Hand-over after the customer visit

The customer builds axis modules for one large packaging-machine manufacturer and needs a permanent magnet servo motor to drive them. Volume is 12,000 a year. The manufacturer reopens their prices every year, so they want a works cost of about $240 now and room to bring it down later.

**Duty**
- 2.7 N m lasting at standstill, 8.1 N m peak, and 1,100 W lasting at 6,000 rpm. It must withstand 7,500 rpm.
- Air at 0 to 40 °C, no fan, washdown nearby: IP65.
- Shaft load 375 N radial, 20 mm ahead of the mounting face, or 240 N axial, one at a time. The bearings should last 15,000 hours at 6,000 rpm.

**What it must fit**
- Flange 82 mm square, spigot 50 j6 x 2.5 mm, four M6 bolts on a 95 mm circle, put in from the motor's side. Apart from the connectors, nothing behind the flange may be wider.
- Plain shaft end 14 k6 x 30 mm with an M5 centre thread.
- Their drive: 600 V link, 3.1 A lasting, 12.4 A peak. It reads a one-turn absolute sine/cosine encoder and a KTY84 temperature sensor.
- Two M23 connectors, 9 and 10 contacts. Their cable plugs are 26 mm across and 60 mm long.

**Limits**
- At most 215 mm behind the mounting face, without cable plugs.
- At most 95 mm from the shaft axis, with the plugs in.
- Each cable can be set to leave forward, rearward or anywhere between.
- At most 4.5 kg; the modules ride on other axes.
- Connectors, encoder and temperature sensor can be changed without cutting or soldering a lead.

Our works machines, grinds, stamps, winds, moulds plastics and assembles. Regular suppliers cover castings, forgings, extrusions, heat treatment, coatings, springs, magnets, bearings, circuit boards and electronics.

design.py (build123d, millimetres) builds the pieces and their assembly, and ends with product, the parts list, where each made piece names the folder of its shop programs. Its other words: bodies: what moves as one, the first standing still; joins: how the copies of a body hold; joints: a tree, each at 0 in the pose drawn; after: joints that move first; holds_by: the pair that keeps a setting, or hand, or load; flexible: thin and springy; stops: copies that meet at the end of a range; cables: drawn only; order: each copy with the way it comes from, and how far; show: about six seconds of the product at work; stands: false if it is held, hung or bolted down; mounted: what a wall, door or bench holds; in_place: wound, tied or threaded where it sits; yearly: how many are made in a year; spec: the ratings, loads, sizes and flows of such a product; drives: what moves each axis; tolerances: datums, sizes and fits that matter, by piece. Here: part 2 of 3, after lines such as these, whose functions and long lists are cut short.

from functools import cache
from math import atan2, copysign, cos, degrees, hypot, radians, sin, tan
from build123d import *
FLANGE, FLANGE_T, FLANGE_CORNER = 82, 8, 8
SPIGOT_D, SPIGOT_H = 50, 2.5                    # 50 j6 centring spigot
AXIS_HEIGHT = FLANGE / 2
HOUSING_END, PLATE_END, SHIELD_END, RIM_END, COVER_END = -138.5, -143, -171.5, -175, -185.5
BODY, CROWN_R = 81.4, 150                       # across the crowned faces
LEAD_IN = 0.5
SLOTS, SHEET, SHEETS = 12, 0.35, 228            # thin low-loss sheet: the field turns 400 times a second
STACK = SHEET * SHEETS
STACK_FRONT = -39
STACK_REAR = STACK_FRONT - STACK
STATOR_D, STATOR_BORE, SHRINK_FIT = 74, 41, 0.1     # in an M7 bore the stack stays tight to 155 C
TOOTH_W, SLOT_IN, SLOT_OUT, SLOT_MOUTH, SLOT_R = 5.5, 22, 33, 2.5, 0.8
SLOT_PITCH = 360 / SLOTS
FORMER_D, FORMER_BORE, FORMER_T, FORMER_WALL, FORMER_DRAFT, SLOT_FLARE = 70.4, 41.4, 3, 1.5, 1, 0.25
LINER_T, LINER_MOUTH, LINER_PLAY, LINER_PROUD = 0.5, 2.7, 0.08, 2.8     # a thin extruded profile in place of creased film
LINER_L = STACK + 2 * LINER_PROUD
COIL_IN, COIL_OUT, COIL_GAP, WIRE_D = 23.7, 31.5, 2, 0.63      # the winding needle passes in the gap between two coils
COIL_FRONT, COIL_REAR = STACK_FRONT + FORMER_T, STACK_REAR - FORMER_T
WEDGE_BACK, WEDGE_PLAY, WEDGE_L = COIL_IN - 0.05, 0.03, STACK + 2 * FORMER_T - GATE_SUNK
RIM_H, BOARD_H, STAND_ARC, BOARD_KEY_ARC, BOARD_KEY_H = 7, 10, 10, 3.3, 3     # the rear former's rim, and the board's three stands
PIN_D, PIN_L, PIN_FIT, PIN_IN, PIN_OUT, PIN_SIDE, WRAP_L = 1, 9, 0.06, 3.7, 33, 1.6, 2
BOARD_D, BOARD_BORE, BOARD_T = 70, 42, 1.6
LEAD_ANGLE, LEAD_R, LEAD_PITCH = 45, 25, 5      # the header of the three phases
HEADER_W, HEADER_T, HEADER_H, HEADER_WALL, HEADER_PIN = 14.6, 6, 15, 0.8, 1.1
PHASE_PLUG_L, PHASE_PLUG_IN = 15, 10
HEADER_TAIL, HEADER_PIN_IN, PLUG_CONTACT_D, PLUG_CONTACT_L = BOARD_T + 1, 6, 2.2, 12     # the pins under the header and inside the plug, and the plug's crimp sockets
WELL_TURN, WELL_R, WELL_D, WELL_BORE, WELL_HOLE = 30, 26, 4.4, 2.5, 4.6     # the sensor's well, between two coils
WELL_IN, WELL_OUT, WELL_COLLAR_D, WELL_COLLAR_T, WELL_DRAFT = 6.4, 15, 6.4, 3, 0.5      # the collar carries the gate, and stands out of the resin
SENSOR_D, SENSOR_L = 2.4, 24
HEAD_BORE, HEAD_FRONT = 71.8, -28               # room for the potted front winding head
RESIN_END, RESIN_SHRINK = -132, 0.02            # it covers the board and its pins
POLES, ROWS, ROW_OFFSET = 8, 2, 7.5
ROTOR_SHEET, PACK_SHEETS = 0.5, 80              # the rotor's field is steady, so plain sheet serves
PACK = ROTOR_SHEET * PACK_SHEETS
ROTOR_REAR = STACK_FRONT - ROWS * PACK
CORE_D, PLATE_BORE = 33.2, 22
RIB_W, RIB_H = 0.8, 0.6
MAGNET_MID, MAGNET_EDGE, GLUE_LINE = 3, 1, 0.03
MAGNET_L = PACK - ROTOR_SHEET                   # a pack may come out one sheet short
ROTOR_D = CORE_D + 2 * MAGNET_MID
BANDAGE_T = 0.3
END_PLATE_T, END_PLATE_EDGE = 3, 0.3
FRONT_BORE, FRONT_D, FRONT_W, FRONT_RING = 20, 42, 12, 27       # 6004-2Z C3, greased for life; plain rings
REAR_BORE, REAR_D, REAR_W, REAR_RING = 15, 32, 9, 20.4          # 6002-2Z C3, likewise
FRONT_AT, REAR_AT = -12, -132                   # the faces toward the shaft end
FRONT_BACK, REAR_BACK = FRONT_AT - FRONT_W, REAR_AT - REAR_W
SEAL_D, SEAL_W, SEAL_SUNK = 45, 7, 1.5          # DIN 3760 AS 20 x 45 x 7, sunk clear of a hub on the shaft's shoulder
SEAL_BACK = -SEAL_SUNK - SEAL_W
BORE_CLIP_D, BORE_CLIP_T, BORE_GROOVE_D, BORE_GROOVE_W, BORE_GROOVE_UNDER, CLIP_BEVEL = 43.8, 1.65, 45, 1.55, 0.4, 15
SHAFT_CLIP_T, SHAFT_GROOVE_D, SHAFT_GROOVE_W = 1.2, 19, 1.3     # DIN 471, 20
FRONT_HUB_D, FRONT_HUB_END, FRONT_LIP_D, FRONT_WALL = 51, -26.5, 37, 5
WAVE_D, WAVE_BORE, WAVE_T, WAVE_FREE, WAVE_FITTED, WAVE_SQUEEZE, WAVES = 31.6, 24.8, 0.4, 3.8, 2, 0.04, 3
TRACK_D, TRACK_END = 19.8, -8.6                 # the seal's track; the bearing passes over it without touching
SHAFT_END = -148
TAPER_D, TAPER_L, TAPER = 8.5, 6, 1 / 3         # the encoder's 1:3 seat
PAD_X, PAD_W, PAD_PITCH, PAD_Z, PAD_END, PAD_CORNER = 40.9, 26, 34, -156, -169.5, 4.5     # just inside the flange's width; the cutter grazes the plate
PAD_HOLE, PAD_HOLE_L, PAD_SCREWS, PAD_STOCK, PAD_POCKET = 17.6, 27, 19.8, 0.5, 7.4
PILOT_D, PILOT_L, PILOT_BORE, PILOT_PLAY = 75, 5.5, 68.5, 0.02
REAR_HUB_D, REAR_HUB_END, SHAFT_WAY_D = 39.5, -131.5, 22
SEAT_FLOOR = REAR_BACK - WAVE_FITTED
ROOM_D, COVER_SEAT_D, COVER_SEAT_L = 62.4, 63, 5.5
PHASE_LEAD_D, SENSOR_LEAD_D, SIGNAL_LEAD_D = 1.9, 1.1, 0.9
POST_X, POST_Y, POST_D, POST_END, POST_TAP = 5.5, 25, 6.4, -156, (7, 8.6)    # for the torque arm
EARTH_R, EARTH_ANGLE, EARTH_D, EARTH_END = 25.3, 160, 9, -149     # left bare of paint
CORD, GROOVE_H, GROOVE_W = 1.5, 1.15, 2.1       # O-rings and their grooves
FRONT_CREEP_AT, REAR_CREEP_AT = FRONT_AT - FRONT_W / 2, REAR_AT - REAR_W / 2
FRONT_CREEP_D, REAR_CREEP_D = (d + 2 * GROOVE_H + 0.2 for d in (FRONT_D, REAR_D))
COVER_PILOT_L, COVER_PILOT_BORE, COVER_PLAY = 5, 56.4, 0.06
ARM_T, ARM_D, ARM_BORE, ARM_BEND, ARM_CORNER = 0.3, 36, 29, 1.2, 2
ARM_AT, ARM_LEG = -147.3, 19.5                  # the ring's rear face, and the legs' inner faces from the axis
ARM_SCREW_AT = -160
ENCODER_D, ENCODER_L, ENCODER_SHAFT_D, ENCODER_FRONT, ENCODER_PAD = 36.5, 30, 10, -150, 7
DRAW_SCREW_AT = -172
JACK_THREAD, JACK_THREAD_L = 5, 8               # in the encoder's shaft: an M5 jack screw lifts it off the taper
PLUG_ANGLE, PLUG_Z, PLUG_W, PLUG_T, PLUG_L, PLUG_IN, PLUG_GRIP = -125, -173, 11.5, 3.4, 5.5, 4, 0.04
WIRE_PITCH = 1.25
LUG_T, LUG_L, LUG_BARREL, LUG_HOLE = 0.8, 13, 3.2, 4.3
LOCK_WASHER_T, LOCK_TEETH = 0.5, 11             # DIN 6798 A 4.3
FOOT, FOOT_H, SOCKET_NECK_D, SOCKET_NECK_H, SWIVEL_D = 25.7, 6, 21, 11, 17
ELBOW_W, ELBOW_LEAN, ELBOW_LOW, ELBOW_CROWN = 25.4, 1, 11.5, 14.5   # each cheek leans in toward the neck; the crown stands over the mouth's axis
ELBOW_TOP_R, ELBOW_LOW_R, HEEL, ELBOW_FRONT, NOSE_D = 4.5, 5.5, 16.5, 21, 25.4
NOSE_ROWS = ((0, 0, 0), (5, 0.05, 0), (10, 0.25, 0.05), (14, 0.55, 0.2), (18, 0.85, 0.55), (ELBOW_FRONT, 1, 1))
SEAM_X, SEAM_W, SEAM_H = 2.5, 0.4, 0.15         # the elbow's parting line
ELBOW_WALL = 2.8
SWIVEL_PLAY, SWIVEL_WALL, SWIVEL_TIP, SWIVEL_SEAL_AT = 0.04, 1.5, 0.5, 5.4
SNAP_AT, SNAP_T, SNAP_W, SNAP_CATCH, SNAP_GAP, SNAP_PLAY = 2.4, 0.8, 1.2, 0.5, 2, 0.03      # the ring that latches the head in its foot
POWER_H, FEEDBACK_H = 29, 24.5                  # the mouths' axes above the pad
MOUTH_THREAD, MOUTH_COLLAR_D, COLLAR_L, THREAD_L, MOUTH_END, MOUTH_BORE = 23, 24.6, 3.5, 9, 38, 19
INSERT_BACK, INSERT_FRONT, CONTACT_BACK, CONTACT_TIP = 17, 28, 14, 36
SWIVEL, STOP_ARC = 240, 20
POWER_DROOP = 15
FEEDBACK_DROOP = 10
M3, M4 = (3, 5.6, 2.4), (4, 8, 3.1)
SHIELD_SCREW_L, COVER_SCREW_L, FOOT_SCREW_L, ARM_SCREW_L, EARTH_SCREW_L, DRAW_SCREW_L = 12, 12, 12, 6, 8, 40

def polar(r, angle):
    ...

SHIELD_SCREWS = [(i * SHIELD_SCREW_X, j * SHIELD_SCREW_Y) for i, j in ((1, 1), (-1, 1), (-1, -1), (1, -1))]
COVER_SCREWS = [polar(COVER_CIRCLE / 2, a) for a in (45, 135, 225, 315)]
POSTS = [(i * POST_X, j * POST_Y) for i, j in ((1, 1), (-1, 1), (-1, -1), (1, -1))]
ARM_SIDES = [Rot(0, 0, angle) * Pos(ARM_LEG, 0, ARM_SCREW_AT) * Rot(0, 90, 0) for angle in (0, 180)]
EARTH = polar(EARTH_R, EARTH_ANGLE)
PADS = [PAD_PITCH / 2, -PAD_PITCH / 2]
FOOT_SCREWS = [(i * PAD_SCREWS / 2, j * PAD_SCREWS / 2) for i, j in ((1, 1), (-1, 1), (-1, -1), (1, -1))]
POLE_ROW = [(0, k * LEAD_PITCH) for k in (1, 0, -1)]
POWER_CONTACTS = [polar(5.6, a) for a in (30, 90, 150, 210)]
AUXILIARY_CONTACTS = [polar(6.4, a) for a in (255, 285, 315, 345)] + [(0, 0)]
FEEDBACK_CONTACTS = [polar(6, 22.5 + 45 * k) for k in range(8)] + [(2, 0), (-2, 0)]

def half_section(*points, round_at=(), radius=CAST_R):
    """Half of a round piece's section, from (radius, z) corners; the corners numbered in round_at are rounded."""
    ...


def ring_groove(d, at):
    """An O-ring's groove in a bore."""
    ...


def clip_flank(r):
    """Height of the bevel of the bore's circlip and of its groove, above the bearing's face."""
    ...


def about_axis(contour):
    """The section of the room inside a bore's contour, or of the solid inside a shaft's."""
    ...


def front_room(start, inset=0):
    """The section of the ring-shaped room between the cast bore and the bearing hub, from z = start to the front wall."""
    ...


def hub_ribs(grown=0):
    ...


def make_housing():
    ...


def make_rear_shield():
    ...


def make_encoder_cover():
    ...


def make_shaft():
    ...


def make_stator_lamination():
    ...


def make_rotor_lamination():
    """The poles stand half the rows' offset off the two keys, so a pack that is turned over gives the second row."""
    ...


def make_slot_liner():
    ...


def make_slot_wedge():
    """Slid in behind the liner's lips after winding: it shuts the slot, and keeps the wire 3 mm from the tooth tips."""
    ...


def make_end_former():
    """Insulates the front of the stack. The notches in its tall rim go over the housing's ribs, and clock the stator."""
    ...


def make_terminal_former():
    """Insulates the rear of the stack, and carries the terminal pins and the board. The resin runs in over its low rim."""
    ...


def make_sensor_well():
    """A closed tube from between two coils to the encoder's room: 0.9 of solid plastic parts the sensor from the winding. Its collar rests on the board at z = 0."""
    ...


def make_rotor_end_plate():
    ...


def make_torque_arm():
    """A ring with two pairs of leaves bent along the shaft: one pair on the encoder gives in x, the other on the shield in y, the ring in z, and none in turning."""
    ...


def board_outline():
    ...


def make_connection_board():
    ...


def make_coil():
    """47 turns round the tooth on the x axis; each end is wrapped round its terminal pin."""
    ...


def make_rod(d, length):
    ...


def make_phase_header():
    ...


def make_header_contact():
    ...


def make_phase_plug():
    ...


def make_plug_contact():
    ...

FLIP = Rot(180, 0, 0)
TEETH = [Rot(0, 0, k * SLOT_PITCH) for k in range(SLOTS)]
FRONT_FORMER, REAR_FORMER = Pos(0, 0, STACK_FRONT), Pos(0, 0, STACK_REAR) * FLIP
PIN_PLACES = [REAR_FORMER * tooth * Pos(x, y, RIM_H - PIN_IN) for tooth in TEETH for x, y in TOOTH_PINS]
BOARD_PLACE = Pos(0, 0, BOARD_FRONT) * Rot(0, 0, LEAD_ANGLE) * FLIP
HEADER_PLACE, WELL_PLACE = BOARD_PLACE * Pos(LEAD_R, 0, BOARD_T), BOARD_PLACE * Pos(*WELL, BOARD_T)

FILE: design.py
def make_potting():
    """Resin, poured under vacuum round a mandrel: over the board, round both winding heads, between the coils, in the slots' mouths and between the housing's ribs."""
    bore, plate, wall = STATOR_BORE / 2, FORMER_D / 2, STATOR_D / 2 - RESIN_SHRINK
    with BuildPart() as resin:
        revolve(front_room(HEAD_FRONT, RESIN_SHRINK))
        revolve(about_axis([(bore, HEAD_FRONT), (bore, 0)]), mode=Mode.SUBTRACT)
        add(hub_ribs(RESIN_SHRINK), mode=Mode.SUBTRACT)
        revolve(half_section((bore, COIL_FRONT), (plate, COIL_FRONT), (plate, STACK_FRONT), (HEAD_BORE / 2, STACK_FRONT), (HEAD_BORE / 2, HEAD_FRONT), (bore, HEAD_FRONT)))
        revolve(half_section((bore, COIL_REAR), (plate, COIL_REAR), (plate, STACK_REAR), (wall, STACK_REAR), (wall, RESIN_END), (bore, RESIN_END)))
        with BuildSketch(Plane.XY.offset(COIL_REAR)):
            for start, end in ((bore + 0.1, SLOT_IN + LINER_PLAY + LINER_T), (WEDGE_BACK + 0.05, SLOT_OUT - LINER_T - 0.25)):
                with PolarLocations((start + end) / 2, SLOTS, SLOT_PITCH / 2):
                    Rectangle(end - start, COIL_GAP - 0.1)
        extrude(amount=COIL_FRONT - COIL_REAR)
        add([FRONT_FORMER * make_end_former(), REAR_FORMER * make_terminal_former()], mode=Mode.SUBTRACT)
        add([tooth * make_coil() for tooth in TEETH], mode=Mode.SUBTRACT)
        extrude(BOARD_PLACE * board_outline(), amount=BOARD_T, mode=Mode.SUBTRACT)
        add([place * make_rod(PIN_D, PIN_L) for place in PIN_PLACES], mode=Mode.SUBTRACT)
        add([HEADER_PLACE * Pos(x, y) * make_header_contact() for x, y in POLE_ROW], mode=Mode.SUBTRACT)
        add([HEADER_PLACE * make_phase_header(), WELL_PLACE * make_sensor_well()], mode=Mode.SUBTRACT)
    return resin.solids().sort_by(SortBy.VOLUME)[-1]    # closed pockets, as the well and the pins' holes, stay dry


def make_magnet():
    """An arc magnet on the x axis, thick in the middle so that its field is nearly a sine."""
    inner, edge = CORE_D / 2 + GLUE_LINE, CORE_D / 2 + MAGNET_EDGE
    half = [180 / POLES - degrees((RIB_W / 2 + GLUE_LINE) / r) for r in (inner, edge)]
    with BuildPart() as magnet:
        with BuildSketch():
            with BuildLine():
                back = ThreePointArc(polar(inner, -half[0]), (inner, 0), polar(inner, half[0]))
                crown = ThreePointArc(polar(edge, -half[1]), (ROTOR_D / 2, 0), polar(edge, half[1]))
                Line(back @ 0, crown @ 0)
                Line(back @ 1, crown @ 1)
            make_face()
        extrude(amount=MAGNET_L)
    return magnet.part


def make_ring(outside, bore, width, edge=0):
    with BuildPart() as ring:
        Cylinder(outside / 2, width, align=(Align.CENTER, Align.CENTER, Align.MIN))
        if edge:
            chamfer(ring.edges().filter_by(GeomType.CIRCLE), edge)
        Hole(bore / 2)
    return ring.part


def make_bandage():
    return make_ring(ROTOR_D + 2 * BANDAGE_T, ROTOR_D, ROWS * PACK + 2 * END_PLATE_T - 1)


# ---- Bought parts

def make_pan_screw(size, length):
    d, head, high = size
    with BuildPart() as screw:
        revolve(half_section((0, -length), (d * 0.38, -length), (d / 2, -length + d * 0.12), (d / 2, 0), (head / 2, 0), (head / 2, high), (0, high), round_at=(5,), radius=high * 0.55))
        with BuildSketch(Plane.XY.offset(high)):
            Rectangle(d, d / 4)
            Rectangle(d / 4, d)
        extrude(amount=-high * 0.6, mode=Mode.SUBTRACT)
    return screw.part


def make_draw_screw():
    with BuildPart() as screw:
        revolve(half_section((0, -DRAW_SCREW_L), (1.5, -DRAW_SCREW_L), (2, 0.5 - DRAW_SCREW_L), (2, 0), (3.5, 0), (3.5, 3.6), (3.1, 4), (0, 4)))
        with BuildSketch(Plane.XY.offset(4)):
            RegularPolygon(1.5, 6, major_radius=False)
        extrude(amount=-2.2, mode=Mode.SUBTRACT)
    return screw.part


def make_o_ring(bore):
    with BuildPart() as ring:
        Torus((bore + CORD) / 2, CORD / 2)
    return ring.part


def make_circlip(groove, thickness, back, lug, way):
    """way is 1 on a shaft and -1 in a bore: the ring grows that way from its groove, widest opposite the gap."""
    r = groove / 2
    with BuildPart() as clip:
        with BuildSketch():
            with Locations((-way * back / 4, 0)):
                free_edge = Circle(r + way * back * 0.75, mode=Mode.PRIVATE)
            add(free_edge if way > 0 else Circle(r, mode=Mode.PRIVATE))
            add(Circle(r, mode=Mode.PRIVATE) if way > 0 else free_edge, mode=Mode.SUBTRACT)
            eyes = [polar(r + way * (lug / 2 + 0.2), side * degrees((lug / 2 + 1.2) / r)) for side in (1, -1)]
            with Locations((r, 0)):
                Rectangle(4 * back, 2 * eyes[0][1], mode=Mode.SUBTRACT)
            with Locations(*eyes):
                Circle(lug / 2)
                Circle(lug / 4.5, mode=Mode.SUBTRACT)
        extrude(amount=thickness)
    return clip.part


def make_bevelled_circlip():
    inner, outer = FRONT_D / 2 - 1, BORE_GROOVE_D / 2
    with BuildPart() as clip:
        add(make_circlip(BORE_CLIP_D, BORE_CLIP_T, 4.1, 5.5, -1))
        revolve(half_section((inner, clip_flank(inner)), (outer, clip_flank(outer)), (outer, clip_flank(inner))), mode=Mode.SUBTRACT)
    return clip.part


def make_wave_washer():
    """One turn of flat wire with a gap, as fitted between the seat's floor and the outer ring."""
    swing = (WAVE_FITTED + WAVE_SQUEEZE - WAVE_T) / 2
    rims = [Edge.make_spline([Vector(*polar(d / 2, a), swing * (1 + cos(radians(WAVES * a)))) for a in range(10, 360, 10)]) for d in (WAVE_BORE, WAVE_D)]
    with BuildPart() as washer:
        add(Solid.extrude(Face.make_surface_from_curves(*rims), (0, 0, WAVE_T)))
    return washer.part


def make_shaft_seal():
    """Open side toward the bearing; the sealing lip and the dust lip press on the shaft."""
    r, shaft = SEAL_D / 2, TRACK_D / 2
    with BuildPart() as seal:
        revolve(half_section((r - 0.5, 0), (r + 0.1, 1), (r + 0.1, SEAL_W - 0.4), (r - 0.3, SEAL_W), (shaft + 1.6, SEAL_W), (shaft - 0.05, 5.3), (shaft - 0.05, 5), (shaft + 1, 4.6),
                             (shaft - 0.15, 2), (shaft - 0.15, 1.6), (shaft + 0.8, 0.6), (shaft + 2.8, 0.6), (shaft + 2.8, 5), (r - 2, 5), (r - 2, 0)))
    return seal.part


def make_encoder_body():
    with BuildPart() as body:
        r = ENCODER_D / 2
        revolve(half_section((ENCODER_SHAFT_D / 2 + 0.03, 0), (r - 1, 0), (r, -1), (r, 1 - ENCODER_L), (r - 1, -ENCODER_L), (ENCODER_SHAFT_D / 2 + 0.03, -ENCODER_L)))
        # A tapped pad on each side takes a leaf of the torque arm
        with Locations(*[Pos(0, 0, -ENCODER_FRONT) * side for side in ARM_SIDES]):
            Box(ENCODER_PAD, ENCODER_PAD, 3, align=(Align.CENTER, Align.CENTER, Align.MAX))
            Hole(M3[0] / 2, ARM_SCREW_L + 1)
        with Locations(Rot(0, 0, PLUG_ANGLE) * Pos(r - PLUG_IN, 0, PLUG_Z - ENCODER_FRONT)):
            add(make_encoder_plug(0), mode=Mode.SUBTRACT)
    return body.part


def make_encoder_shaft():
    r, nose, bore = ENCODER_SHAFT_D / 2, SHAFT_END + TAPER_L - 0.5, 2.15
    with BuildPart() as shaft:
        revolve(half_section((bore, nose), (TAPER_D / 2 - (nose - SHAFT_END) * TAPER / 2, nose), (TAPER_D / 2 + TAPER / 2, SHAFT_END - 1), (r, SHAFT_END - 1), (r, DRAW_SCREW_AT),
                             (JACK_THREAD / 2, DRAW_SCREW_AT), (JACK_THREAD / 2, DRAW_SCREW_AT + JACK_THREAD_L), (bore, DRAW_SCREW_AT + JACK_THREAD_L)))
    return shaft.part


def make_encoder_plug(grip=PLUG_GRIP):
    """Eight poles in a row along z, with a key on one side; it goes in toward -x."""
    with BuildPart() as plug:
        with BuildSketch(Plane.YZ):
            Rectangle(PLUG_T + grip, PLUG_W + grip)
            with Locations((PLUG_T / 2, PLUG_W / 4)):
                Rectangle(1.2, 1.5)
        extrude(amount=PLUG_L)
    return plug.part


def make_earth_lug():
    with BuildPart() as lug:
        with BuildSketch():
            Circle(M4[1] / 2)
            Rectangle(LUG_L - 4, LUG_BARREL - 0.4, align=(Align.MIN, Align.CENTER))
            Circle(LUG_HOLE / 2, mode=Mode.SUBTRACT)
        extrude(amount=LUG_T)
        with BuildSketch(Plane.YZ.offset(LUG_L - 7)):
            with Locations((0, LUG_BARREL / 2)):
                Circle(LUG_BARREL / 2)
        extrude(amount=5)
    return lug.part


def make_lock_washer():
    with BuildPart() as washer:
        with BuildSketch():
            Circle(M4[1] / 2)
            Circle(LUG_HOLE / 2, mode=Mode.SUBTRACT)
            with PolarLocations(M4[1] / 2, LOCK_TEETH):
                Rectangle(2, 0.5, mode=Mode.SUBTRACT)
        extrude(amount=LOCK_WASHER_T)
    return washer.part


def stop_sector(arc):
    """Part of the ring in the socket's neck where the swivel's stop runs; its middle is on the x axis."""
    with BuildPart() as sector:
        section = half_section((SWIVEL_D / 2 - 0.5, SOCKET_NECK_H - 3), (SWIVEL_D / 2 + 1, SOCKET_NECK_H - 3), (SWIVEL_D / 2 + 1, SOCKET_NECK_H), (SWIVEL_D / 2 - 0.5, SOCKET_NECK_H))
        revolve(Rot(0, 0, -arc / 2) * section, revolution_arc=arc)
    return sector.part


def make_socket_foot():
    with BuildPart() as foot:
        with BuildSketch():
            RectangleRounded(FOOT, FOOT, (FOOT - PAD_SCREWS) / 2)
            with Locations(*FOOT_SCREWS):
                Circle(1.6, mode=Mode.SUBTRACT)
        extrude(amount=FOOT_H)
        fillet(foot.faces().sort_by(Axis.Z)[-1].outer_wire().edges(), 0.6)
        Cylinder(SOCKET_NECK_D / 2, SOCKET_NECK_H, align=(Align.CENTER, Align.CENTER, Align.MIN))
        Hole(SWIVEL_D / 2)
        add(stop_sector(SWIVEL + STOP_ARC), mode=Mode.SUBTRACT)
        revolve(half_section((9.2, 0), (9.2 + GROOVE_W, 0), (9.2 + GROOVE_W, GROOVE_H), (9.2, GROOVE_H)), mode=Mode.SUBTRACT)
        # In the bore: a lead-in, the swivel's O-ring, and a groove into which the snap ring opens as the head passes
        revolve(about_axis([(SWIVEL_D / 2 + LEAD_IN, SOCKET_NECK_H), (SWIVEL_D / 2, SOCKET_NECK_H - LEAD_IN)]), mode=Mode.SUBTRACT)
        revolve(ring_groove(SWIVEL_D + 2 * GROOVE_H, SWIVEL_SEAL_AT), mode=Mode.SUBTRACT)
        revolve(about_axis([(SWIVEL_D / 2 + SNAP_W + 0.1, z) for z in (SNAP_AT, SNAP_AT + SNAP_T + SNAP_PLAY)]), mode=Mode.SUBTRACT)
    return foot.part


def make_snap_ring():
    r = SWIVEL_D / 2 - SNAP_CATCH
    with BuildPart() as ring:
        with BuildSketch():
            Circle(r + SNAP_W)
            Circle(r, mode=Mode.SUBTRACT)
            with Locations((r, 0)):
                Rectangle(4 * SNAP_W, SNAP_GAP, mode=Mode.SUBTRACT)
        extrude(amount=SNAP_T)
    return ring.part


def elbow_section(height, rounding=0, chin=0, grown=0):
    """The elbow seen from its mouth: leaning cheeks with rounded corners, which become a circle at the nose."""
    r = NOSE_D / 2
    mix = lambda drum, nose, share: drum + (nose - drum) * share
    upper, lower = (mix(w, r, rounding) + grown for w in (ELBOW_W / 2, ELBOW_W / 2 - ELBOW_LEAN))
    top, low = height + mix(ELBOW_CROWN, r, rounding), mix(ELBOW_LOW, height - r, chin)
    with BuildSketch() as section:
        Polygon((-lower, low), (lower, low), (upper, top), (-upper, top), align=None)
        for z, radius in ((low, ELBOW_LOW_R), (top, ELBOW_TOP_R)):
            fillet(section.vertices().filter_by_position(Axis.Y, z - 0.01, z + 0.01), mix(radius, r - 0.2, rounding))
    return section.sketch


def elbow_nose(height, grown=0):
    with BuildPart() as nose:
        loft([Plane.YZ.offset(x) * elbow_section(height, rounding, chin, grown) for x, rounding, chin in NOSE_ROWS])
    return nose.part


def elbow_seams(height):
    """The parting line runs up each cheek and along the mouth's axis."""
    with BuildPart() as seams:
        with BuildSketch(Plane.XZ):
            with Locations((SEAM_X, height)):
                Rectangle(SEAM_W, height - ELBOW_LOW - ELBOW_LOW_R / 2, align=(Align.MIN, Align.MAX))
                Rectangle(ELBOW_FRONT - SEAM_X - 1, SEAM_W, align=(Align.MIN, Align.MIN))
        extrude(amount=ELBOW_W, both=True)
        add(elbow_nose(height, SEAM_H), mode=Mode.INTERSECT)
    return seams.part


def make_socket_elbow(height):
    spigot, groove = (SWIVEL_D - SWIVEL_PLAY) / 2, SWIVEL_D / 2 - SNAP_CATCH - SNAP_PLAY
    low, high = SNAP_AT - SNAP_PLAY, SNAP_AT + SNAP_T + SNAP_PLAY
    with BuildPart() as elbow:
        # The heel: half a turn of the section about the swivel, drawn out to an oval
        with BuildSketch(Plane.YZ):
            add(elbow_section(height))
            split(bisect_by=Plane.YZ)
        revolve(revolution_arc=180)
        scale(by=(2 * HEEL / ELBOW_W, 1, 1), about=(0, 0, 0))
        add(elbow_nose(height))
        add(elbow_seams(height))
        # The shoulder on the neck, and the spigot with its lead-in, its groove and its stop
        revolve(half_section((0, SWIVEL_TIP), (groove - 0.2, SWIVEL_TIP), (spigot, low - 0.6), (spigot, low), (groove, low), (groove, high), (spigot, high),
                             (spigot, SOCKET_NECK_H), (SOCKET_NECK_D / 2, SOCKET_NECK_H), (SOCKET_NECK_D / 2, ELBOW_LOW + ELBOW_LOW_R), (0, ELBOW_LOW + ELBOW_LOW_R)))
        add(stop_sector(STOP_ARC))
        # The way for the leads: up the spigot, through the room in which they turn, and out to the mouth
        bore, room, floor, roof = SWIVEL_D / 2 - SWIVEL_WALL, ELBOW_W / 2 - ELBOW_WALL, ELBOW_LOW + ELBOW_WALL, height + ELBOW_CROWN - ELBOW_WALL
        revolve(half_section((0, 0), (bore, 0), (bore, floor), (room, floor), (room, roof), (0, roof), round_at=(2, 3, 4)), mode=Mode.SUBTRACT)
        with BuildSketch(Plane.YZ.offset(-SWIVEL_D / 4)):
            with Locations((0, height)):
                Circle(MOUTH_BORE / 2)
        extrude(amount=ELBOW_FRONT + SWIVEL_D, mode=Mode.SUBTRACT)
    return elbow.part


def make_socket_barrel():
    """The plated mouth, along z: collar, M23 x 1 thread and a plain nose."""
    r, thread, bore = MOUTH_COLLAR_D / 2, MOUTH_THREAD / 2, MOUTH_BORE / 2
    a, b = ELBOW_FRONT + COLLAR_L, ELBOW_FRONT + COLLAR_L + THREAD_L
    with BuildPart() as barrel:
        revolve(half_section((bore, ELBOW_FRONT), (r, ELBOW_FRONT), (r, ELBOW_FRONT + 1.2), (r - 0.8, ELBOW_FRONT + 1.2), (r - 0.8, a - 1.2), (r - 0.2, a - 1.2), (r - 0.2, a - 0.4),
                             (thread, a), (thread, b - 0.6), (thread - 0.6, b), (thread - 0.6, MOUTH_END - 0.5), (thread - 1.1, MOUTH_END), (bore, MOUTH_END)))
        for k in range(1, THREAD_L):    # the thread's turns as rings
            revolve(half_section((thread + 0.1, a + k - 0.45), (thread + 0.1, a + k + 0.45), (thread - 0.5, a + k + 0.1), (thread - 0.5, a + k - 0.1)), mode=Mode.SUBTRACT)
    return barrel.part


def make_socket_insert(*contacts):
    with BuildPart() as insert:
        with BuildSketch(Plane.XY.offset(INSERT_BACK)):
            Circle(MOUTH_BORE / 2)
            for places, d in contacts:
                with Locations(*places):
                    Circle(d / 2, mode=Mode.SUBTRACT)
        extrude(amount=INSERT_FRONT - INSERT_BACK)
        with BuildSketch(Plane.XY.offset(INSERT_FRONT)):    # the key that the plug finds
            Circle(MOUTH_BORE / 2)
            with Locations((MOUTH_BORE / 2, 0)):
                Rectangle(2.6, 2, mode=Mode.INTERSECT)
        extrude(amount=MOUTH_END - 1 - INSERT_FRONT)
    return insert.part


def make_contact(d):
    with BuildPart() as pin:
        revolve(half_section((0, CONTACT_BACK), (d / 2 + 0.3, CONTACT_BACK), (d / 2 + 0.3, INSERT_BACK), (d / 2, INSERT_BACK), (d / 2, CONTACT_TIP - d / 2), (d / 5, CONTACT_TIP), (0, CONTACT_TIP)))
    return pin.part


# ---- Places

MOTOR = Plane((0, 0, AXIS_HEIGHT), x_dir=(0, 1, 0), z_dir=(1, 0, 0)).location
POWER_FOOT, FEEDBACK_FOOT = (MOTOR * Plane((PAD_X, y, PAD_Z), x_dir=(0, y, 0), z_dir=(1, 0, 0)).location for y in PADS)
POWER_TURN, FEEDBACK_TURN = -90 - POWER_DROOP, 90 - FEEDBACK_DROOP     # from the middle of each swivel's travel
POWER_ELBOW, FEEDBACK_ELBOW = POWER_FOOT * Rot(0, 0, POWER_TURN), FEEDBACK_FOOT * Rot(0, 0, FEEDBACK_TURN)
POWER_MOUTH, FEEDBACK_MOUTH = (elbow * Plane((0, 0, h), x_dir=(0, 0, 1), z_dir=(1, 0, 0)).location for elbow, h in ((POWER_ELBOW, POWER_H), (FEEDBACK_ELBOW, FEEDBACK_H)))
PHASE_PLUG_PLACE = MOTOR * HEADER_PLACE * Pos(0, 0, HEADER_H - PHASE_PLUG_IN)
SENSOR_PLACE = MOTOR * WELL_PLACE * Pos(0, 0, (WELL_D - WELL_BORE) / 2 - WELL_IN)
PLUG_PLACE = MOTOR * Rot(0, 0, PLUG_ANGLE) * Pos(ENCODER_D / 2 - PLUG_IN, 0, PLUG_Z)
LUG_PLACE = MOTOR * Pos(*EARTH, EARTH_END) * Rot(0, 0, EARTH_ANGLE - 100) * FLIP
ROW_TURNS = [(row - 0.5) * ROW_OFFSET for row in range(ROWS)]
ROW_STARTS = [STACK_FRONT - MAGNET_L, ROTOR_REAR]       # each row lies against its end plate
PACK_FACES = [Pos(0, 0, -ROTOR_SHEET), FLIP]


def at(z, x=0, y=0):
    return MOTOR * Pos(x, y, z)


if __name__ == "__main__":
    stator_sheet, rotor_sheet, liner, magnet, end_plate = make_stator_lamination(), make_rotor_lamination(), make_slot_liner(), make_magnet(), make_rotor_end_plate()
    foot, barrel, thick_pin, thin_pin = make_socket_foot(), make_socket_barrel(), make_contact(2), make_contact(1)
    shield_screw, long_m3, short_m3 = make_pan_screw(M4, SHIELD_SCREW_L), make_pan_screw(M3, COVER_SCREW_L), make_pan_screw(M3, ARM_SCREW_L)
    foot_ring, swivel_seal, snap_ring, wedge, terminal_pin = make_o_ring(19), make_o_ring(16.6), make_snap_ring(), make_slot_wedge(), make_rod(PIN_D, PIN_L)
    assembly = Compound(children=[
        MOTOR * make_housing(),  # Housing-1
        MOTOR * make_rear_shield(),  # Rear shield-1
        MOTOR * make_encoder_cover(),  # Encoder cover-1
        *[at(STACK_FRONT - (k + 1) * SHEET) * stator_sheet for k in range(SHEETS)],  # Stator lamination
        *[at(STACK_REAR - LINER_PROUD) * Rot(0, 0, (k + 0.5) * SLOT_PITCH) * liner for k in range(SLOTS)],  # Slot liner
        *[at(COIL_FRONT - WEDGE_L) * Rot(0, 0, (k + 0.5) * SLOT_PITCH) * wedge for k in range(SLOTS)],  # Slot wedge
        MOTOR * FRONT_FORMER * make_end_former(),  # End former-1
        MOTOR * REAR_FORMER * make_terminal_former(),  # Terminal former-1
        *[MOTOR * place * terminal_pin for place in PIN_PLACES],  # Terminal pin
        *[MOTOR * tooth * make_coil() for tooth in TEETH],  # Coil
        MOTOR * BOARD_PLACE * make_connection_board(),  # Connection board-1
        MOTOR * HEADER_PLACE * make_phase_header(),  # Phase header-1
        *[MOTOR * HEADER_PLACE * Pos(x, y) * make_header_contact() for x, y in POLE_ROW],  # Header contact
        PHASE_PLUG_PLACE * make_phase_plug(),  # Phase plug-1
        *[PHASE_PLUG_PLACE * Pos(x, y) * make_plug_contact() for x, y in POLE_ROW],  # Plug contact
        MOTOR * WELL_PLACE * make_sensor_well(),  # Sensor well-1
        SENSOR_PLACE * make_rod(SENSOR_D, SENSOR_L),  # Temperature sensor-1
        MOTOR * make_potting(),  # Stator potting-1
        MOTOR * make_shaft(),  # Shaft-1
        *[at(STACK_FRONT - k * ROTOR_SHEET) * PACK_FACES[k // PACK_SHEETS] * rotor_sheet for k in range(ROWS * PACK_SHEETS)],  # Rotor lamination
        *[at(start) * Rot(0, 0, turn + k * 360 / POLES) * magnet for start, turn in zip(ROW_STARTS, ROW_TURNS) for k in range(POLES)],  # Magnet
        *[place * end_plate for place in (at(STACK_FRONT), at(ROTOR_REAR) * FLIP)],  # Rotor end plate
        at(ROTOR_REAR - END_PLATE_T + 0.5) * make_bandage(),  # Rotor bandage-1
        at(FRONT_BACK) * make_ring(FRONT_D, FRONT_RING + 0.1, FRONT_W, 0.3),  # Front bearing outer ring-1
        at(FRONT_BACK) * make_ring(FRONT_RING, FRONT_BORE, FRONT_W),  # Front bearing inner ring-1
        at(REAR_BACK) * make_ring(REAR_D, REAR_RING + 0.1, REAR_W, 0.3),  # Rear bearing outer ring-1
        at(REAR_BACK) * make_ring(REAR_RING, REAR_BORE, REAR_W),  # Rear bearing inner ring-1
        at(FRONT_AT) * make_bevelled_circlip(),  # Bore circlip-1
        at(FRONT_AT) * Rot(0, 0, 180) * make_circlip(SHAFT_GROOVE_D, SHAFT_CLIP_T, 2.6, 3.8, 1),  # Shaft circlip-1
        at(SEAL_BACK) * make_shaft_seal(),  # Shaft seal-1
        at(SEAT_FLOOR) * make_wave_washer(),  # Wave washer-1
        at(FRONT_CREEP_AT) * make_o_ring(41.5),  # Front bearing O-ring-1
        at(REAR_CREEP_AT) * make_o_ring(31.5),  # Bearing O-ring-1
        at(HOUSING_END + PILOT_L / 2) * make_o_ring(72),  # Shield O-ring-1
        at(SHIELD_END + COVER_PILOT_L / 2) * make_o_ring(60),  # Cover O-ring-1
        at(ENCODER_FRONT) * make_encoder_body(),  # Encoder body-1
        MOTOR * make_encoder_shaft(),  # Encoder shaft-1
        at(DRAW_SCREW_AT) * FLIP * make_draw_screw(),  # Encoder screw, thread lock-1
        PLUG_PLACE * make_encoder_plug(),  # Encoder plug-1
        at(ARM_AT) * make_torque_arm(),  # Torque arm-1
        *[MOTOR * side * Pos(0, 0, ARM_T) * short_m3 for side in ARM_SIDES],  # Arm screw, thread lock
        *[at(POST_END - ARM_T, x, y) * FLIP * short_m3 for x, y in POSTS],  # Arm screw, thread lock
        LUG_PLACE * make_earth_lug(),  # Earth lug-1
        at(EARTH_END - LUG_T, *EARTH) * FLIP * make_lock_washer(),  # Toothed washer-1
        at(EARTH_END - LUG_T - LOCK_WASHER_T, *EARTH) * FLIP * make_pan_screw(M4, EARTH_SCREW_L),  # Earth screw-1
        *[at(PLATE_END, x, y) * FLIP * shield_screw for x, y in SHIELD_SCREWS],  # Shield screw, thread lock
        *[at(RIM_END, x, y) * FLIP * long_m3 for x, y in COVER_SCREWS],  # Cover screw, thread lock
        *[place * Pos(0, 0, GROOVE_H / 2) * foot_ring for place in (POWER_FOOT, FEEDBACK_FOOT)],  # Socket O-ring
        *[place * Pos(x, y, FOOT_H) * long_m3 for place in (POWER_FOOT, FEEDBACK_FOOT) for x, y in FOOT_SCREWS],  # Socket screw, thread lock
        POWER_FOOT * foot,  # Power socket foot-1
        POWER_FOOT * Pos(0, 0, SNAP_AT) * snap_ring,  # Power socket snap ring-1
        POWER_FOOT * Pos(0, 0, SWIVEL_SEAL_AT) * swivel_seal,  # Power socket O-ring-1
        POWER_ELBOW * make_socket_elbow(POWER_H),  # Power socket elbow-1
        POWER_MOUTH * barrel,  # Power socket barrel-1
        POWER_MOUTH * make_socket_insert((POWER_CONTACTS, 2), (AUXILIARY_CONTACTS, 1)),  # Power socket insert-1
        *[POWER_MOUTH * Pos(x, y) * thick_pin for x, y in POWER_CONTACTS],  # Power contact
        *[POWER_MOUTH * Pos(x, y) * thin_pin for x, y in AUXILIARY_CONTACTS],  # Auxiliary contact
        FEEDBACK_FOOT * foot,  # Feedback socket foot-1
        FEEDBACK_FOOT * Pos(0, 0, SNAP_AT) * snap_ring,  # Feedback socket snap ring-1
        FEEDBACK_FOOT * Pos(0, 0, SWIVEL_SEAL_AT) * swivel_seal,  # Feedback socket O-ring-1
        FEEDBACK_ELBOW * make_socket_elbow(FEEDBACK_H),  # Feedback socket elbow-1
        FEEDBACK_MOUTH * barrel,  # Feedback socket barrel-1
        FEEDBACK_MOUTH * make_socket_insert((FEEDBACK_CONTACTS, 1)),  # Feedback socket insert-1
        *[FEEDBACK_MOUTH * Pos(x, y) * thin_pin for x, y in FEEDBACK_CONTACTS],  # Feedback contact
    ])


# ---- Leads

def point(place, x=0, y=0, z=0):
    return [round(v, 2) for v in (place * Pos(x, y, z)).position]


def way(body, place, where, toward):
    """One point of a lead and the way it runs there, both given in the frame of a place."""
    return [body, point(place, *where), [round(v, 3) for v in ((place * Pos(*toward)).position - place.position).normalized()]]


def into_socket(body, mouth, pad, height, contact, y, z):
    """Through the pad's hole, y and z off its middle, and round the elbow to the back of a contact."""
    straight = (("frame", PAD_X - 9), ("frame", PAD_X + 2), (body, PAD_X + height - CONTACT_BACK - 1))
    return [*[way(on, MOTOR, (x, pad + y, PAD_Z + z), (1, 0, 0)) for on, x in straight], way(body, mouth, (*contact, CONTACT_BACK), (0, 0, 1))]

def winding_lead(d, colour, place, straight, contact, y, z):
    """From the phase plug or the sensor, straight rearward and round into the power socket."""
    return {"d": d, "finish": f"{colour} plastic", "through": [
        *[way("frame", place, where, (0, 0, 1)) for where in straight], *into_socket("power socket", POWER_MOUTH, PADS[0], POWER_H, contact, y, z)]}


def encoder_lead(k, colour, contact):
    along, r = (k - 3.5) * WIRE_PITCH, ENCODER_D / 2 + 6
    return {"d": SIGNAL_LEAD_D, "finish": f"{colour} plastic", "through": [
        way("frame", PLUG_PLACE, (PLUG_L, 0, along), (1, 0, 0)),
        way("frame", MOTOR * Rot(0, 0, PLUG_ANGLE + 12), (r, 0, PLUG_Z + along + 0.5), (0, 1, 0.15)),
        way("frame", MOTOR * Rot(0, 0, PLUG_ANGLE + 45), (r, 0, (2 * PLUG_Z + PAD_Z) / 3 + along), (0, 1, 0.6)),
        way("frame", MOTOR * Rot(0, 0, PLUG_ANGLE + 72), (r, 0, PAD_Z - 2 + along), (0.1, 1, 0.4)),
        *into_socket("feedback socket", FEEDBACK_MOUTH, PADS[1], FEEDBACK_H, FEEDBACK_CONTACTS[contact], 1, along)]}


def copies(name, count, first=1):
    return [f"{name}-{k}" for k in range(first, first + count)]


def stacking(sheets):
    return [{"put": sheets[:1]}, *[{"put": [sheet], "from": REAR, "travel": 2 * SHEET} for sheet in sheets[1:]]]


def bought(name, finish, material, grams=None, **more):
    return {"bought": name, "finish": finish, "material": material, **({"grams": grams} if grams else {}), **more}


def socket_pieces(name, unit, elbow_grams):
    return {f"{name} foot": bought(unit, PAINT, "zinc", 17), f"{name} elbow": bought(unit, PAINT, "zinc", elbow_grams),
            f"{name} snap ring": bought(unit, "stainless steel", "stainless spring steel 301", 0.4, flexible=True), f"{name} O-ring": bought(unit, "black rubber", "rubber FKM", 0.2),
            f"{name} barrel": bought(unit, "nickel", "zinc", 14), f"{name} insert": bought(unit, "white plastic", "PA6-GF30 V0", 4)}


def female(d, start, end):
    return {"male": False, "d": d, "pitch": {3: 0.5, 5: 0.8}[d], "from": start, "to": end}


SPIGOT_BAND = [-0.005, 0.011]                   # j6; the lathe holds 0.018, so every spigot is gauged
SHAFT_END_BAND = [-0.009, 0.002]                # 14 k6, 14.001 to 14.012, from the size as drawn
K6_TO_18, K6_TO_30 = [0, 0.012], [0, 0.015]     # ISO 286; on the bearing seats the k6 bands start at the size as drawn
M7_TO_50, M7_TO_80 = [-0.025, 0], [-0.03, 0]
PAINT = "#343635 paint"     # bores, joint faces and the rooms inside are masked and stay bare
ENCODER = "optical single-turn absolute encoder, 128 sin/cos periods, 7 to 12 V 60 mA, 1:3 taper shaft with M5 jacking thread"
PHASE_HEADER, PHASE_PLUG = (f"keyed {half}, 3 poles, {LEAD_PITCH} mm pitch, 630 V 16 A, 150 C" for half in ("board header", "crimp plug"))
POWER_SOCKET = "rotatable angled socket M23, 9 contacts, 630 V 28 A, IP67, flange and snap-in head, friction swivel"
FEEDBACK_SOCKET = "rotatable angled socket M23, 10 contacts, 160 V 7 A, IP67, flange and snap-in head, friction swivel"
STATOR_SHEETS, ROTOR_SHEETS = copies("Stator lamination", SHEETS), copies("Rotor lamination", ROWS * PACK_SHEETS)
ROTOR_PACKS = [ROTOR_SHEETS[row * PACK_SHEETS:(row + 1) * PACK_SHEETS] for row in range(ROWS)]
COILS, LINERS, WEDGES, MAGNETS = copies("Coil", SLOTS), copies("Slot liner", SLOTS), copies("Slot wedge", SLOTS), copies("Magnet", POLES * ROWS)
PINS, HEADER_CONTACTS, PLUG_CONTACTS = copies("Terminal pin", 2 * SLOTS), copies("Header contact", 3), copies("Plug contact", 3)
POWER_HEAD = ["Power socket elbow-1", "Power socket barrel-1", "Power socket insert-1", *copies("Power contact", 4), *copies("Auxiliary contact", 5)]
FEEDBACK_HEAD = ["Feedback socket elbow-1", "Feedback socket barrel-1", "Feedback socket insert-1", *copies("Feedback contact", 10)]
FRONT, REAR, SIDE = [1, 0, 0], [-1, 0, 0], [0, 1, 0]
POWER_RANGE = [-SWIVEL / 2 - POWER_TURN, SWIVEL / 2 - POWER_TURN]
FEEDBACK_RANGE = [-SWIVEL / 2 - FEEDBACK_TURN, SWIVEL / 2 - FEEDBACK_TURN]

product = {
    "name": "Permanent magnet servo motor, 82 mm flange, 2.7 N m",
    "yearly": 12000,
    "pieces": {
        "Housing": {"folder": "housing", "material": "aluminium A380", "finish": PAINT},
        "Rear shield": {"folder": "rear_shield", "material": "aluminium A380", "finish": PAINT},
        "Encoder cover": {"folder": "encoder_cover", "material": "aluminium A380", "finish": PAINT},
        "Shaft": {"folder": "shaft", "material": "steel C45", "finish": "steel"},
        "Stator lamination": {"folder": "stator_lamination", "material": "electrical steel M270-35A", "finish": "steel"},
        "Rotor lamination": {"folder": "rotor_lamination", "material": "electrical steel M400-50A", "finish": "steel"},
        "Slot liner": {"folder": "slot_liner", "material": "PPSU", "finish": "#e8dcb8 plastic", "flexible": True},
        "End former": {"folder": "end_former", "material": "PPS-GF40", "finish": "#b9a27a plastic"},
        "Terminal former": {"folder": "terminal_former", "material": "PPS-GF40", "finish": "#b9a27a plastic"},
        "Slot wedge": {"folder": "slot_wedge", "material": "PPS-GF40", "finish": "#b9a27a plastic"},
        "Sensor well": {"folder": "sensor_well", "material": "PPS-GF40", "finish": "#b9a27a plastic"},
        "Connection board": {"folder": "connection_board", "material": "FR4", "finish": "green plastic"},
        "Rotor end plate": {"folder": "rotor_end_plate", "material": "aluminium 6061-T6", "finish": "aluminium"},
        "Torque arm": {"folder": "torque_arm", "material": "stainless spring steel 301", "finish": "stainless steel", "flexible": True},
        "Coil": bought(f"enamelled copper winding wire {WIRE_D} mm, grade 2, class 200, 47 turns", "copper", "copper", 26),
        "Stator potting": bought("heat-conducting epoxy potting resin, class F", "#26282a plastic", "epoxy resin", 150),
        "Terminal pin": bought(f"knurled terminal pin {PIN_D} x {PIN_L}, tinned", "tin", "phosphor bronze", 0.06),
        "Phase header": bought(PHASE_HEADER, "black plastic", "PPS-GF40", 1.2), "Header contact": bought(PHASE_HEADER, "tin", "phosphor bronze", 0.1),
        "Phase plug": bought(PHASE_PLUG, "black plastic", "PPS-GF40", 1.1), "Plug contact": bought(PHASE_PLUG, "tin", "phosphor bronze", 0.2),
        "Temperature sensor": bought("KTY84-130 temperature sensor in two polyester shrink sleeves, class F, tested at 3 kV", "white plastic", "PET", 0.3),
        "Magnet": bought("NdFeB arc magnet N42UH, 12.7 x 3 x 39.5, nickel plated", "nickel", "NdFeB", 9),
        "Rotor bandage": bought("aramid roving with epoxy resin", "#c9b25a plastic", "aramid fibre", 4.4),
        "Front bearing outer ring": {"bought": "BEARING 6004"}, "Front bearing inner ring": {"bought": "BEARING 6004"},
        "Rear bearing outer ring": {"bought": "BEARING 6002"}, "Rear bearing inner ring": {"bought": "BEARING 6002"},
        "Bore circlip": bought("bevelled circlip for a 42 bore, 1.65 thick, 15 degrees", "blackened steel", "spring steel", 5.4, flexible=True),
        "Shaft circlip": bought("circlip DIN 471 20 x 1.2", "blackened steel", "spring steel", 1.3, flexible=True),
        "Wave washer": bought(f"bearing wave spring for a 32 bore, {WAVE_D} x {WAVE_BORE} x {WAVE_T}, {WAVE_FREE} free, 90 N at {WAVE_FITTED}", "blackened steel", "spring steel", 0.9, flexible=True),
        "Shaft seal": bought("radial shaft seal DIN 3760 AS 20 x 45 x 7 FKM", "#4a3028 rubber", "rubber FKM", 14),
        "Front bearing O-ring": {"bought": "ORING 41.5x1.5", "material": "rubber FKM"},
        "Bearing O-ring": {"bought": "ORING 31.5x1.5", "material": "rubber FKM"},
        "Shield O-ring": {"bought": "ORING 72x1.5", "material": "rubber FKM"},
        "Cover O-ring": {"bought": "ORING 60x1.5", "material": "rubber FKM"},
        "Socket O-ring": {"bought": "ORING 19x1.5", "material": "rubber FKM"},
        "Encoder body": bought(ENCODER, "aluminium", "aluminium", 55, threads=[
            female(3, *[[side * x, 0, ARM_SCREW_AT - ENCODER_FRONT] for x in (ARM_LEG, ARM_LEG - ARM_SCREW_L - 1)]) for side in (1, -1)]),
        "Encoder shaft": bought(ENCODER, "stainless steel", "stainless steel 303", 14, threads=[female(JACK_THREAD, [0, 0, DRAW_SCREW_AT], [0, 0, DRAW_SCREW_AT + JACK_THREAD_L])]),
        "Encoder plug": bought("keyed crimp plug, 8 poles, 1.25 mm pitch", "white plastic", "PA6", 0.4),
        "Encoder screw, thread lock": {"bought": f"ISO4762 M4x{DRAW_SCREW_L}"},
        "Arm screw, thread lock": {"bought": f"ISO7045 M3x{ARM_SCREW_L}"},
        "Earth lug": bought("ring cable lug M4, 1.5 mm2, tinned", "tin", "copper", 0.7),
        "Toothed washer": bought("serrated lock washer DIN 6798 A 4.3", "zinc steel", "spring steel", 0.1),
        "Earth screw": {"bought": f"ISO7045 M4x{EARTH_SCREW_L}"},
        "Shield screw, thread lock": {"bought": f"ISO7045 M4x{SHIELD_SCREW_L}", "finish": "blackened steel"},
        "Cover screw, thread lock": {"bought": f"ISO7045 M3x{COVER_SCREW_L}", "finish": "blackened steel"},
        "Socket screw, thread lock": {"bought": f"ISO7045 M3x{FOOT_SCREW_L}", "finish": "blackened steel"},
        **socket_pieces("Power socket", POWER_SOCKET, 44),
        **socket_pieces("Feedback socket", FEEDBACK_SOCKET, 36),
        "Power contact": bought(POWER_SOCKET, "gold", "brass C360", 0.6),
        "Auxiliary contact": bought(POWER_SOCKET, "gold", "brass C360", 0.2),
        "Feedback contact": bought(FEEDBACK_SOCKET, "gold", "brass C360", 0.2),
    },
    "bodies": {
        "frame": ["Housing-1"],
        "rotor": ["Shaft-1", *ROTOR_SHEETS, *MAGNETS, *copies("Rotor end plate", 2), "Rotor bandage-1", "Front bearing inner ring-1", "Rear bearing inner ring-1",
                  "Shaft circlip-1", "Encoder shaft-1", "Encoder screw, thread lock-1"],
        "power socket": POWER_HEAD,
        "feedback socket": FEEDBACK_HEAD,
    },
    "joins": [
        *[[a, b, "glue"] for pack in (STATOR_SHEETS, *ROTOR_PACKS) for a, b in zip(pack, pack[1:])],    # bonding varnish, baked
        *[[sheet, "Housing-1", "press"] for sheet in STATOR_SHEETS],    # a shrink fit, with the housing at 180 C
        # The potting resin is the glue of the next four lines, and bonds each liner and wedge to its coils and to the teeth
        ["End former-1", STATOR_SHEETS[0], "glue"], ["Terminal former-1", STATOR_SHEETS[-1], "glue"],
        *[[liner, piece, "glue"] for pieces in (COILS, WEDGES) for liner, piece in zip(LINERS, pieces)],
        *[[coil, "Stator potting-1", "glue"] for coil in COILS],
        *[[piece, "Stator potting-1", "glue"] for piece in ("End former-1", "Terminal former-1", "Sensor well-1", "Connection board-1", "Housing-1")],
        *[[pin, "Terminal former-1", "press"] for pin in PINS],
        *[[pin, piece, "solder"] for k, pin in enumerate(PINS) for piece in (COILS[-(k // 2)], "Connection board-1")],
        *[[pin, "Connection board-1", "solder"] for pin in HEADER_CONTACTS],
        *[[pin, socket, "press"] for pin, socket in zip(HEADER_CONTACTS, PLUG_CONTACTS)],
        ["Temperature sensor-1", "Sensor well-1", "glue"],  # bedded in a soft heat-conducting compound, from which it can be drawn for service
        # The packs are keyed as well as pressed
        *[[piece, "Shaft-1", "press"] for piece in (*ROTOR_SHEETS, "Front bearing inner ring-1", "Rear bearing inner ring-1")],
        *[[plate, piece, "glue"] for plate, sheet in zip(copies("Rotor end plate", 2), (ROTOR_SHEETS[0], ROTOR_SHEETS[-1])) for piece in ("Shaft-1", sheet)],
        *[[magnet, f"Rotor end plate-{k // POLES + 1}", "glue"] for k, magnet in enumerate(MAGNETS)],
        *[[magnet, ROTOR_PACKS[k // POLES][PACK_SHEETS // 2], "magnet"] for k, magnet in enumerate(MAGNETS)],
        *[["Rotor bandage-1", plate, "glue"] for plate in copies("Rotor end plate", 2)],
        ["Front bearing outer ring-1", "Housing-1", "press"],   # a transition fit; the circlip clamps it against the lip
        ["Front bearing O-ring-1", "Front bearing outer ring-1", "press"],
        ["Bearing O-ring-1", "Rear bearing outer ring-1", "press"],     # friction only: the ring still floats along the shaft
        ["Shaft seal-1", "Housing-1", "press"],
        ["Bore circlip-1", "Housing-1", "snap"], ["Shaft circlip-1", "Shaft-1", "snap"],
        ["Encoder plug-1", "Encoder body-1", "press"], ["Phase plug-1", "Phase header-1", "press"],     # each locks by ridges of its own
    ],
    # The swivels are set by hand; the two heads share their room, so one is turned aside for the other's whole travel.
    "joints": [
        {"name": "shaft", "type": "hinge", "on": "frame", "moves": "rotor", "at": point(MOTOR), "axis": FRONT},
        {"name": "power swivel", "type": "hinge", "on": "frame", "moves": "power socket", "at": point(POWER_FOOT, z=FOOT_H), "axis": SIDE, "range": POWER_RANGE,
         "after": {"feedback swivel": -FEEDBACK_TURN}, "holds_by": ["Power socket elbow-1", "Power socket foot-1"]},
        {"name": "feedback swivel", "type": "hinge", "on": "frame", "moves": "feedback socket", "at": point(FEEDBACK_FOOT, z=FOOT_H), "axis": SIDE, "range": FEEDBACK_RANGE,
         "after": {"power swivel": -POWER_TURN}, "holds_by": ["Feedback socket elbow-1", "Feedback socket foot-1"]},
    ],
    "stops": [{"joint": f"{name.lower()} swivel", "at": end, "between": [f"{name} socket elbow-1", f"{name} socket foot-1"]}
              for name, ends in (("Power", POWER_RANGE), ("Feedback", FEEDBACK_RANGE)) for end in ends],
    # Rated torque and speed are the two ends of the lasting curve: 2.7 N m at standstill, 1.75 N m (1,100 W) at 6,000 rpm
    "drives": [{"joint": "shaft", "by": ["Stator potting-1", "Rotor bandage-1"], "rated": 2.7, "peak": 8.1, "speed": 6000 * 6, "brake": False}],
    # Motor rail: the drive's inverter, 600 V link, 3.1 A standing and 12.4 A at peak; U, V and W by 1 mm2 leads from the power socket to the phase plug.
    # Fed in that order, the shaft turns clockwise as seen from the drive end (IEC 60034-8), and the encoder counts up.
    # Earth: power socket to the lug in the shield. Temperature: the drive's 2 mA sensor input, by two leads to the KTY84 in its well.
    # Encoder rail: the drive, 7 to 12 V at 60 mA; supply, sine, cosine and data pairs from the feedback socket to the encoder's plug.
    # No brake and no fan; the fuses, the overload trip, the stop button and safe torque off are the drive's.
    "cables": [
        *[winding_lead(PHASE_LEAD_D, colour, PHASE_PLUG_PLACE, [(*pole, PLUG_CONTACT_L), (*pole, PHASE_PLUG_L)], contact, y, z) for colour, pole, contact, y, z in
          zip(("brown", "black", "grey"), POLE_ROW, POWER_CONTACTS, (-2, 0.5, 3), (-2.5, -2.5, -2))],
        *[winding_lead(SENSOR_LEAD_D, colour, SENSOR_PLACE, [(side * SENSOR_LEAD_D / 2, 0, SENSOR_L)], contact, -4.5, side * 0.8) for colour, side, contact in
          zip(("red", "white"), (1, -1), AUXILIARY_CONTACTS)],
        {"d": PHASE_LEAD_D, "finish": "#9cc02a plastic", "through": [
            way("frame", LUG_PLACE, (LUG_L - 2, 0, LUG_BARREL / 2), (1, 0, 0)),
            way("frame", MOTOR, (*polar(POST_Y + 2, 117), POST_END - 3), (0.8, 0.45, -0.9)),
            way("frame", MOTOR, (0, POST_Y + 3.5, POST_END - 7), (1, 0, 0)),
            way("frame", MOTOR, (*polar(POST_Y + 2, 50), POST_END - 6), (1, -0.5, 0.15)),
            *into_socket("power socket", POWER_MOUTH, PADS[0], POWER_H, POWER_CONTACTS[3], 1.5, -4.8)]},
        *[encoder_lead(k, colour, contact) for k, (colour, contact) in
          enumerate(zip(("red", "blue", "white", "brown", "pink", "black", "grey", "green"), (3, 4, 5, 7, 2, 6, 1, 0)))],
    ],
    "order": [
        {"group": "terminal former", "steps": [
            {"put": ["Terminal former-1"]},
            {"put": PINS, "from": REAR, "travel": 10}]},
        {"group": "board", "steps": [
            {"put": ["Connection board-1"]},
            {"put": ["Phase header-1", *HEADER_CONTACTS], "from": REAR, "travel": 5}]},
        {"group": "stator", "steps": [
            *stacking(STATOR_SHEETS),
            {"put": LINERS, "from": REAR, "travel": LINER_L},
            {"put": ["End former-1"], "from": FRONT, "travel": 10},
            {"put": ["@terminal former"], "from": REAR, "travel": 10},
            {"put": COILS, "in_place": "wound"},
            {"put": WEDGES, "from": REAR, "travel": WEDGE_L + BOARD_H},
            {"put": ["@board"], "from": REAR, "travel": 10},
            {"put": ["Sensor well-1"], "from": REAR, "travel": 10}]},
        *[{"group": f"rotor pack {row + 1}", "steps": stacking(pack)} for row, pack in enumerate(ROTOR_PACKS)],
        {"group": "rotor", "steps": [
            {"put": ["Shaft-1"]},
            {"put": ["Rotor end plate-1"], "from": REAR, "travel": 115},
            *[{"put": [f"@rotor pack {row + 1}"], "from": REAR, "travel": 112 - row * PACK} for row in range(ROWS)],
            {"put": ["Rotor end plate-2"], "from": REAR, "travel": 32},
            *[{"put": [magnet], "from": [0, *polar(1, ROW_TURNS[k // POLES] + k * 360 / POLES)], "travel": 10} for k, magnet in enumerate(MAGNETS)],
            {"put": ["Rotor bandage-1"], "in_place": "wound"},
            {"put": ["Rear bearing outer ring-1", "Rear bearing inner ring-1"], "from": REAR, "travel": 20}]},
        # All O-rings go in greased, so that shield and cover draw off again by hand
        {"group": "shield", "steps": [
            {"put": ["Rear shield-1"]},
            {"put": ["Shield O-ring-1"], "from": FRONT, "travel": 10},
            {"put": ["Wave washer-1"], "from": FRONT, "travel": 15},
            {"put": ["Bearing O-ring-1"], "from": FRONT, "travel": 10}]},
        {"group": "encoder", "steps": [
            {"put": ["Encoder body-1", "Encoder shaft-1"]},
            {"put": ["Torque arm-1"], "from": FRONT, "travel": 25},
            *[{"put": [screw], "from": [0, side, 0], "travel": 10} for screw, side in zip(copies("Arm screw, thread lock", 2), (1, -1))]]},
        {"group": "earth screw", "steps": [
            {"put": ["Earth screw-1"]},
            {"put": ["Toothed washer-1"], "from": FRONT, "travel": 10}]},
        {"group": "cover", "steps": [
            {"put": ["Encoder cover-1"]},
            {"put": ["Cover O-ring-1"], "from": FRONT, "travel": 10}]},
        {"put": ["Housing-1"]},
        {"put": ["@stator"], "from": REAR, "travel": 115},
        {"put": ["Stator potting-1"], "in_place": "poured"},    # flange down, under vacuum
        {"put": ["Front bearing O-ring-1"], "from": FRONT, "travel": 25},
        {"put": ["Front bearing outer ring-1", "Front bearing inner ring-1"], "from": FRONT, "travel": 30},
        {"put": ["Bore circlip-1"], "from": FRONT, "travel": 20},
        {"put": ["@rotor"], "from": REAR, "travel": 175},   # on a guide against the magnets' pull, with a sleeve behind the front inner ring
        {"put": ["Shaft circlip-1"], "from": FRONT, "travel": 45},
        {"put": ["Shaft seal-1"], "from": FRONT, "travel": 40},
        {"put": ["@shield"], "from": REAR, "travel": 25},
        {"put": copies("Shield screw, thread lock", 4), "from": REAR, "travel": 45},
        # A socket comes as a foot and a head. The feet go on first, while the driver has a straight way to their screws
        {"put": copies("Socket O-ring", 2), "from": SIDE, "travel": 10},
        *[{"put": [f"{name} socket {part}-1" for part in ("foot", "snap ring", "O-ring")], "from": SIDE, "travel": 15} for name in ("Feedback", "Power")],
        {"put": copies("Socket screw, thread lock", 8), "from": SIDE, "travel": 25},
        # Each head is wired; its plug, and the power head's lug and sensor, pass through the foot, and it is pushed in until the ring latches
        {"put": FEEDBACK_HEAD, "from": SIDE, "travel": 15},
        {"put": POWER_HEAD, "from": SIDE, "travel": 45},
        {"put": ["Phase plug-1", *PLUG_CONTACTS], "from": REAR, "travel": 35},
        {"put": ["Temperature sensor-1"], "from": REAR, "travel": 50},
        {"put": ["Earth lug-1"], "from": REAR, "travel": 30},
        {"put": ["@earth screw"], "from": REAR, "travel": 35},
        {"put": ["@encoder"], "from": REAR, "travel": 35},
        {"put": ["Encoder screw, thread lock-1"], "from": REAR, "travel": 50},
        {"put": copies("Arm screw, thread lock", 4, 3), "from": REAR, "travel": 40},
        {"put": ["Encoder plug-1"], "from": [0, *polar(1, PLUG_ANGLE)], "travel": PLUG_IN + 1},
        {"put": ["@cover"], "from": REAR, "travel": 20},
        {"put": copies("Cover screw, thread lock", 4), "from": REAR, "travel": 25},
    ],
    "show": [
        {"move": {"shaft": 1080}, "seconds": 1.5},
        {"move": {"shaft": 720}, "seconds": 0.8},
        {"move": {"power swivel": 196, "feedback swivel": -170}, "seconds": 1.5},
        {"move": {"shaft": 2880}, "seconds": 1.5, "steady": True},
        {"move": {"power swivel": 0, "feedback swivel": 0}, "seconds": 1.2},
    ],
    "stands": False,
    "mounted": ["Housing-1"],
    # Registers H7/h6, seal seats H8/h8 and groove roots IT9 (ISO 3601-2, DIN 3760); the lengths from the front bearing to the encoder are held closely
    "tolerances": {
        "Housing": {"general": "ISO 2768-mK", "datums": [[(FRONT_D + FRONT_LIP_D) / 4, 0, FRONT_BACK], [FRONT_D / 2, 0, FRONT_BACK + 2]], "features": [
            {"at": [SPIGOT_D / 2, 0, 1], "size": SPIGOT_BAND, "position": 0.04, "ra": 1.6},
            {"at": [(SPIGOT_D + FLANGE) / 4, 0, 0], "place": 0.05},
            {"at": [SEAL_D / 2, 0, SEAL_BACK / 2], "size": "H8", "position": 0.05, "ra": 1.6},
            *[{"at": [FRONT_D / 2, 0, z], "size": M7_TO_50, "ra": 0.8} for z in (FRONT_BACK + 2, FRONT_AT - 2)],
            {"at": [FRONT_CREEP_D / 2, 0, FRONT_CREEP_AT], "size": "H9"},
            {"at": [(FRONT_D + BORE_GROOVE_D) / 4, 0, FRONT_AT - BORE_GROOVE_UNDER], "place": 0.02},
            {"at": [STATOR_D / 2, 0, STACK_FRONT - STACK / 2], "size": M7_TO_80, "position": 0.03},
            {"at": [PILOT_D / 2, 0, HOUSING_END + PILOT_L / 2], "size": "H7", "position": 0.03, "ra": 1.6},
            {"at": [(PILOT_D + BODY) / 4, 0, HOUSING_END], "place": 0.05}]},
        "Rear shield": {"general": "ISO 2768-mK", "datums": [[0, (PILOT_D + BODY) / 4, HOUSING_END], [(PILOT_D - PILOT_PLAY) / 2, 0, HOUSING_END + 1]], "features": [
            {"at": [(PILOT_D - PILOT_PLAY) / 2, 0, HOUSING_END + 1], "size": "h6", "ra": 1.6},
            {"at": [(PILOT_D - PILOT_PLAY) / 2 - GROOVE_H, 0, HOUSING_END + PILOT_L / 2], "size": "h9", "ra": 1.6},
            {"at": [REAR_D / 2, 0, REAR_BACK + 1], "size": "H7", "position": 0.02, "ra": 0.8},
            {"at": [REAR_CREEP_D / 2, 0, REAR_CREEP_AT], "size": "H9"},
            {"at": [(REAR_D + SHAFT_WAY_D) / 4, 0, SEAT_FLOOR], "place": 0.05},
            {"at": [POST_X, POST_Y + 3, POST_END], "place": 0.2},
            {"at": [COVER_SEAT_D / 2, 0, SHIELD_END + COVER_PILOT_L / 2], "size": "H8", "ra": 1.6}]},
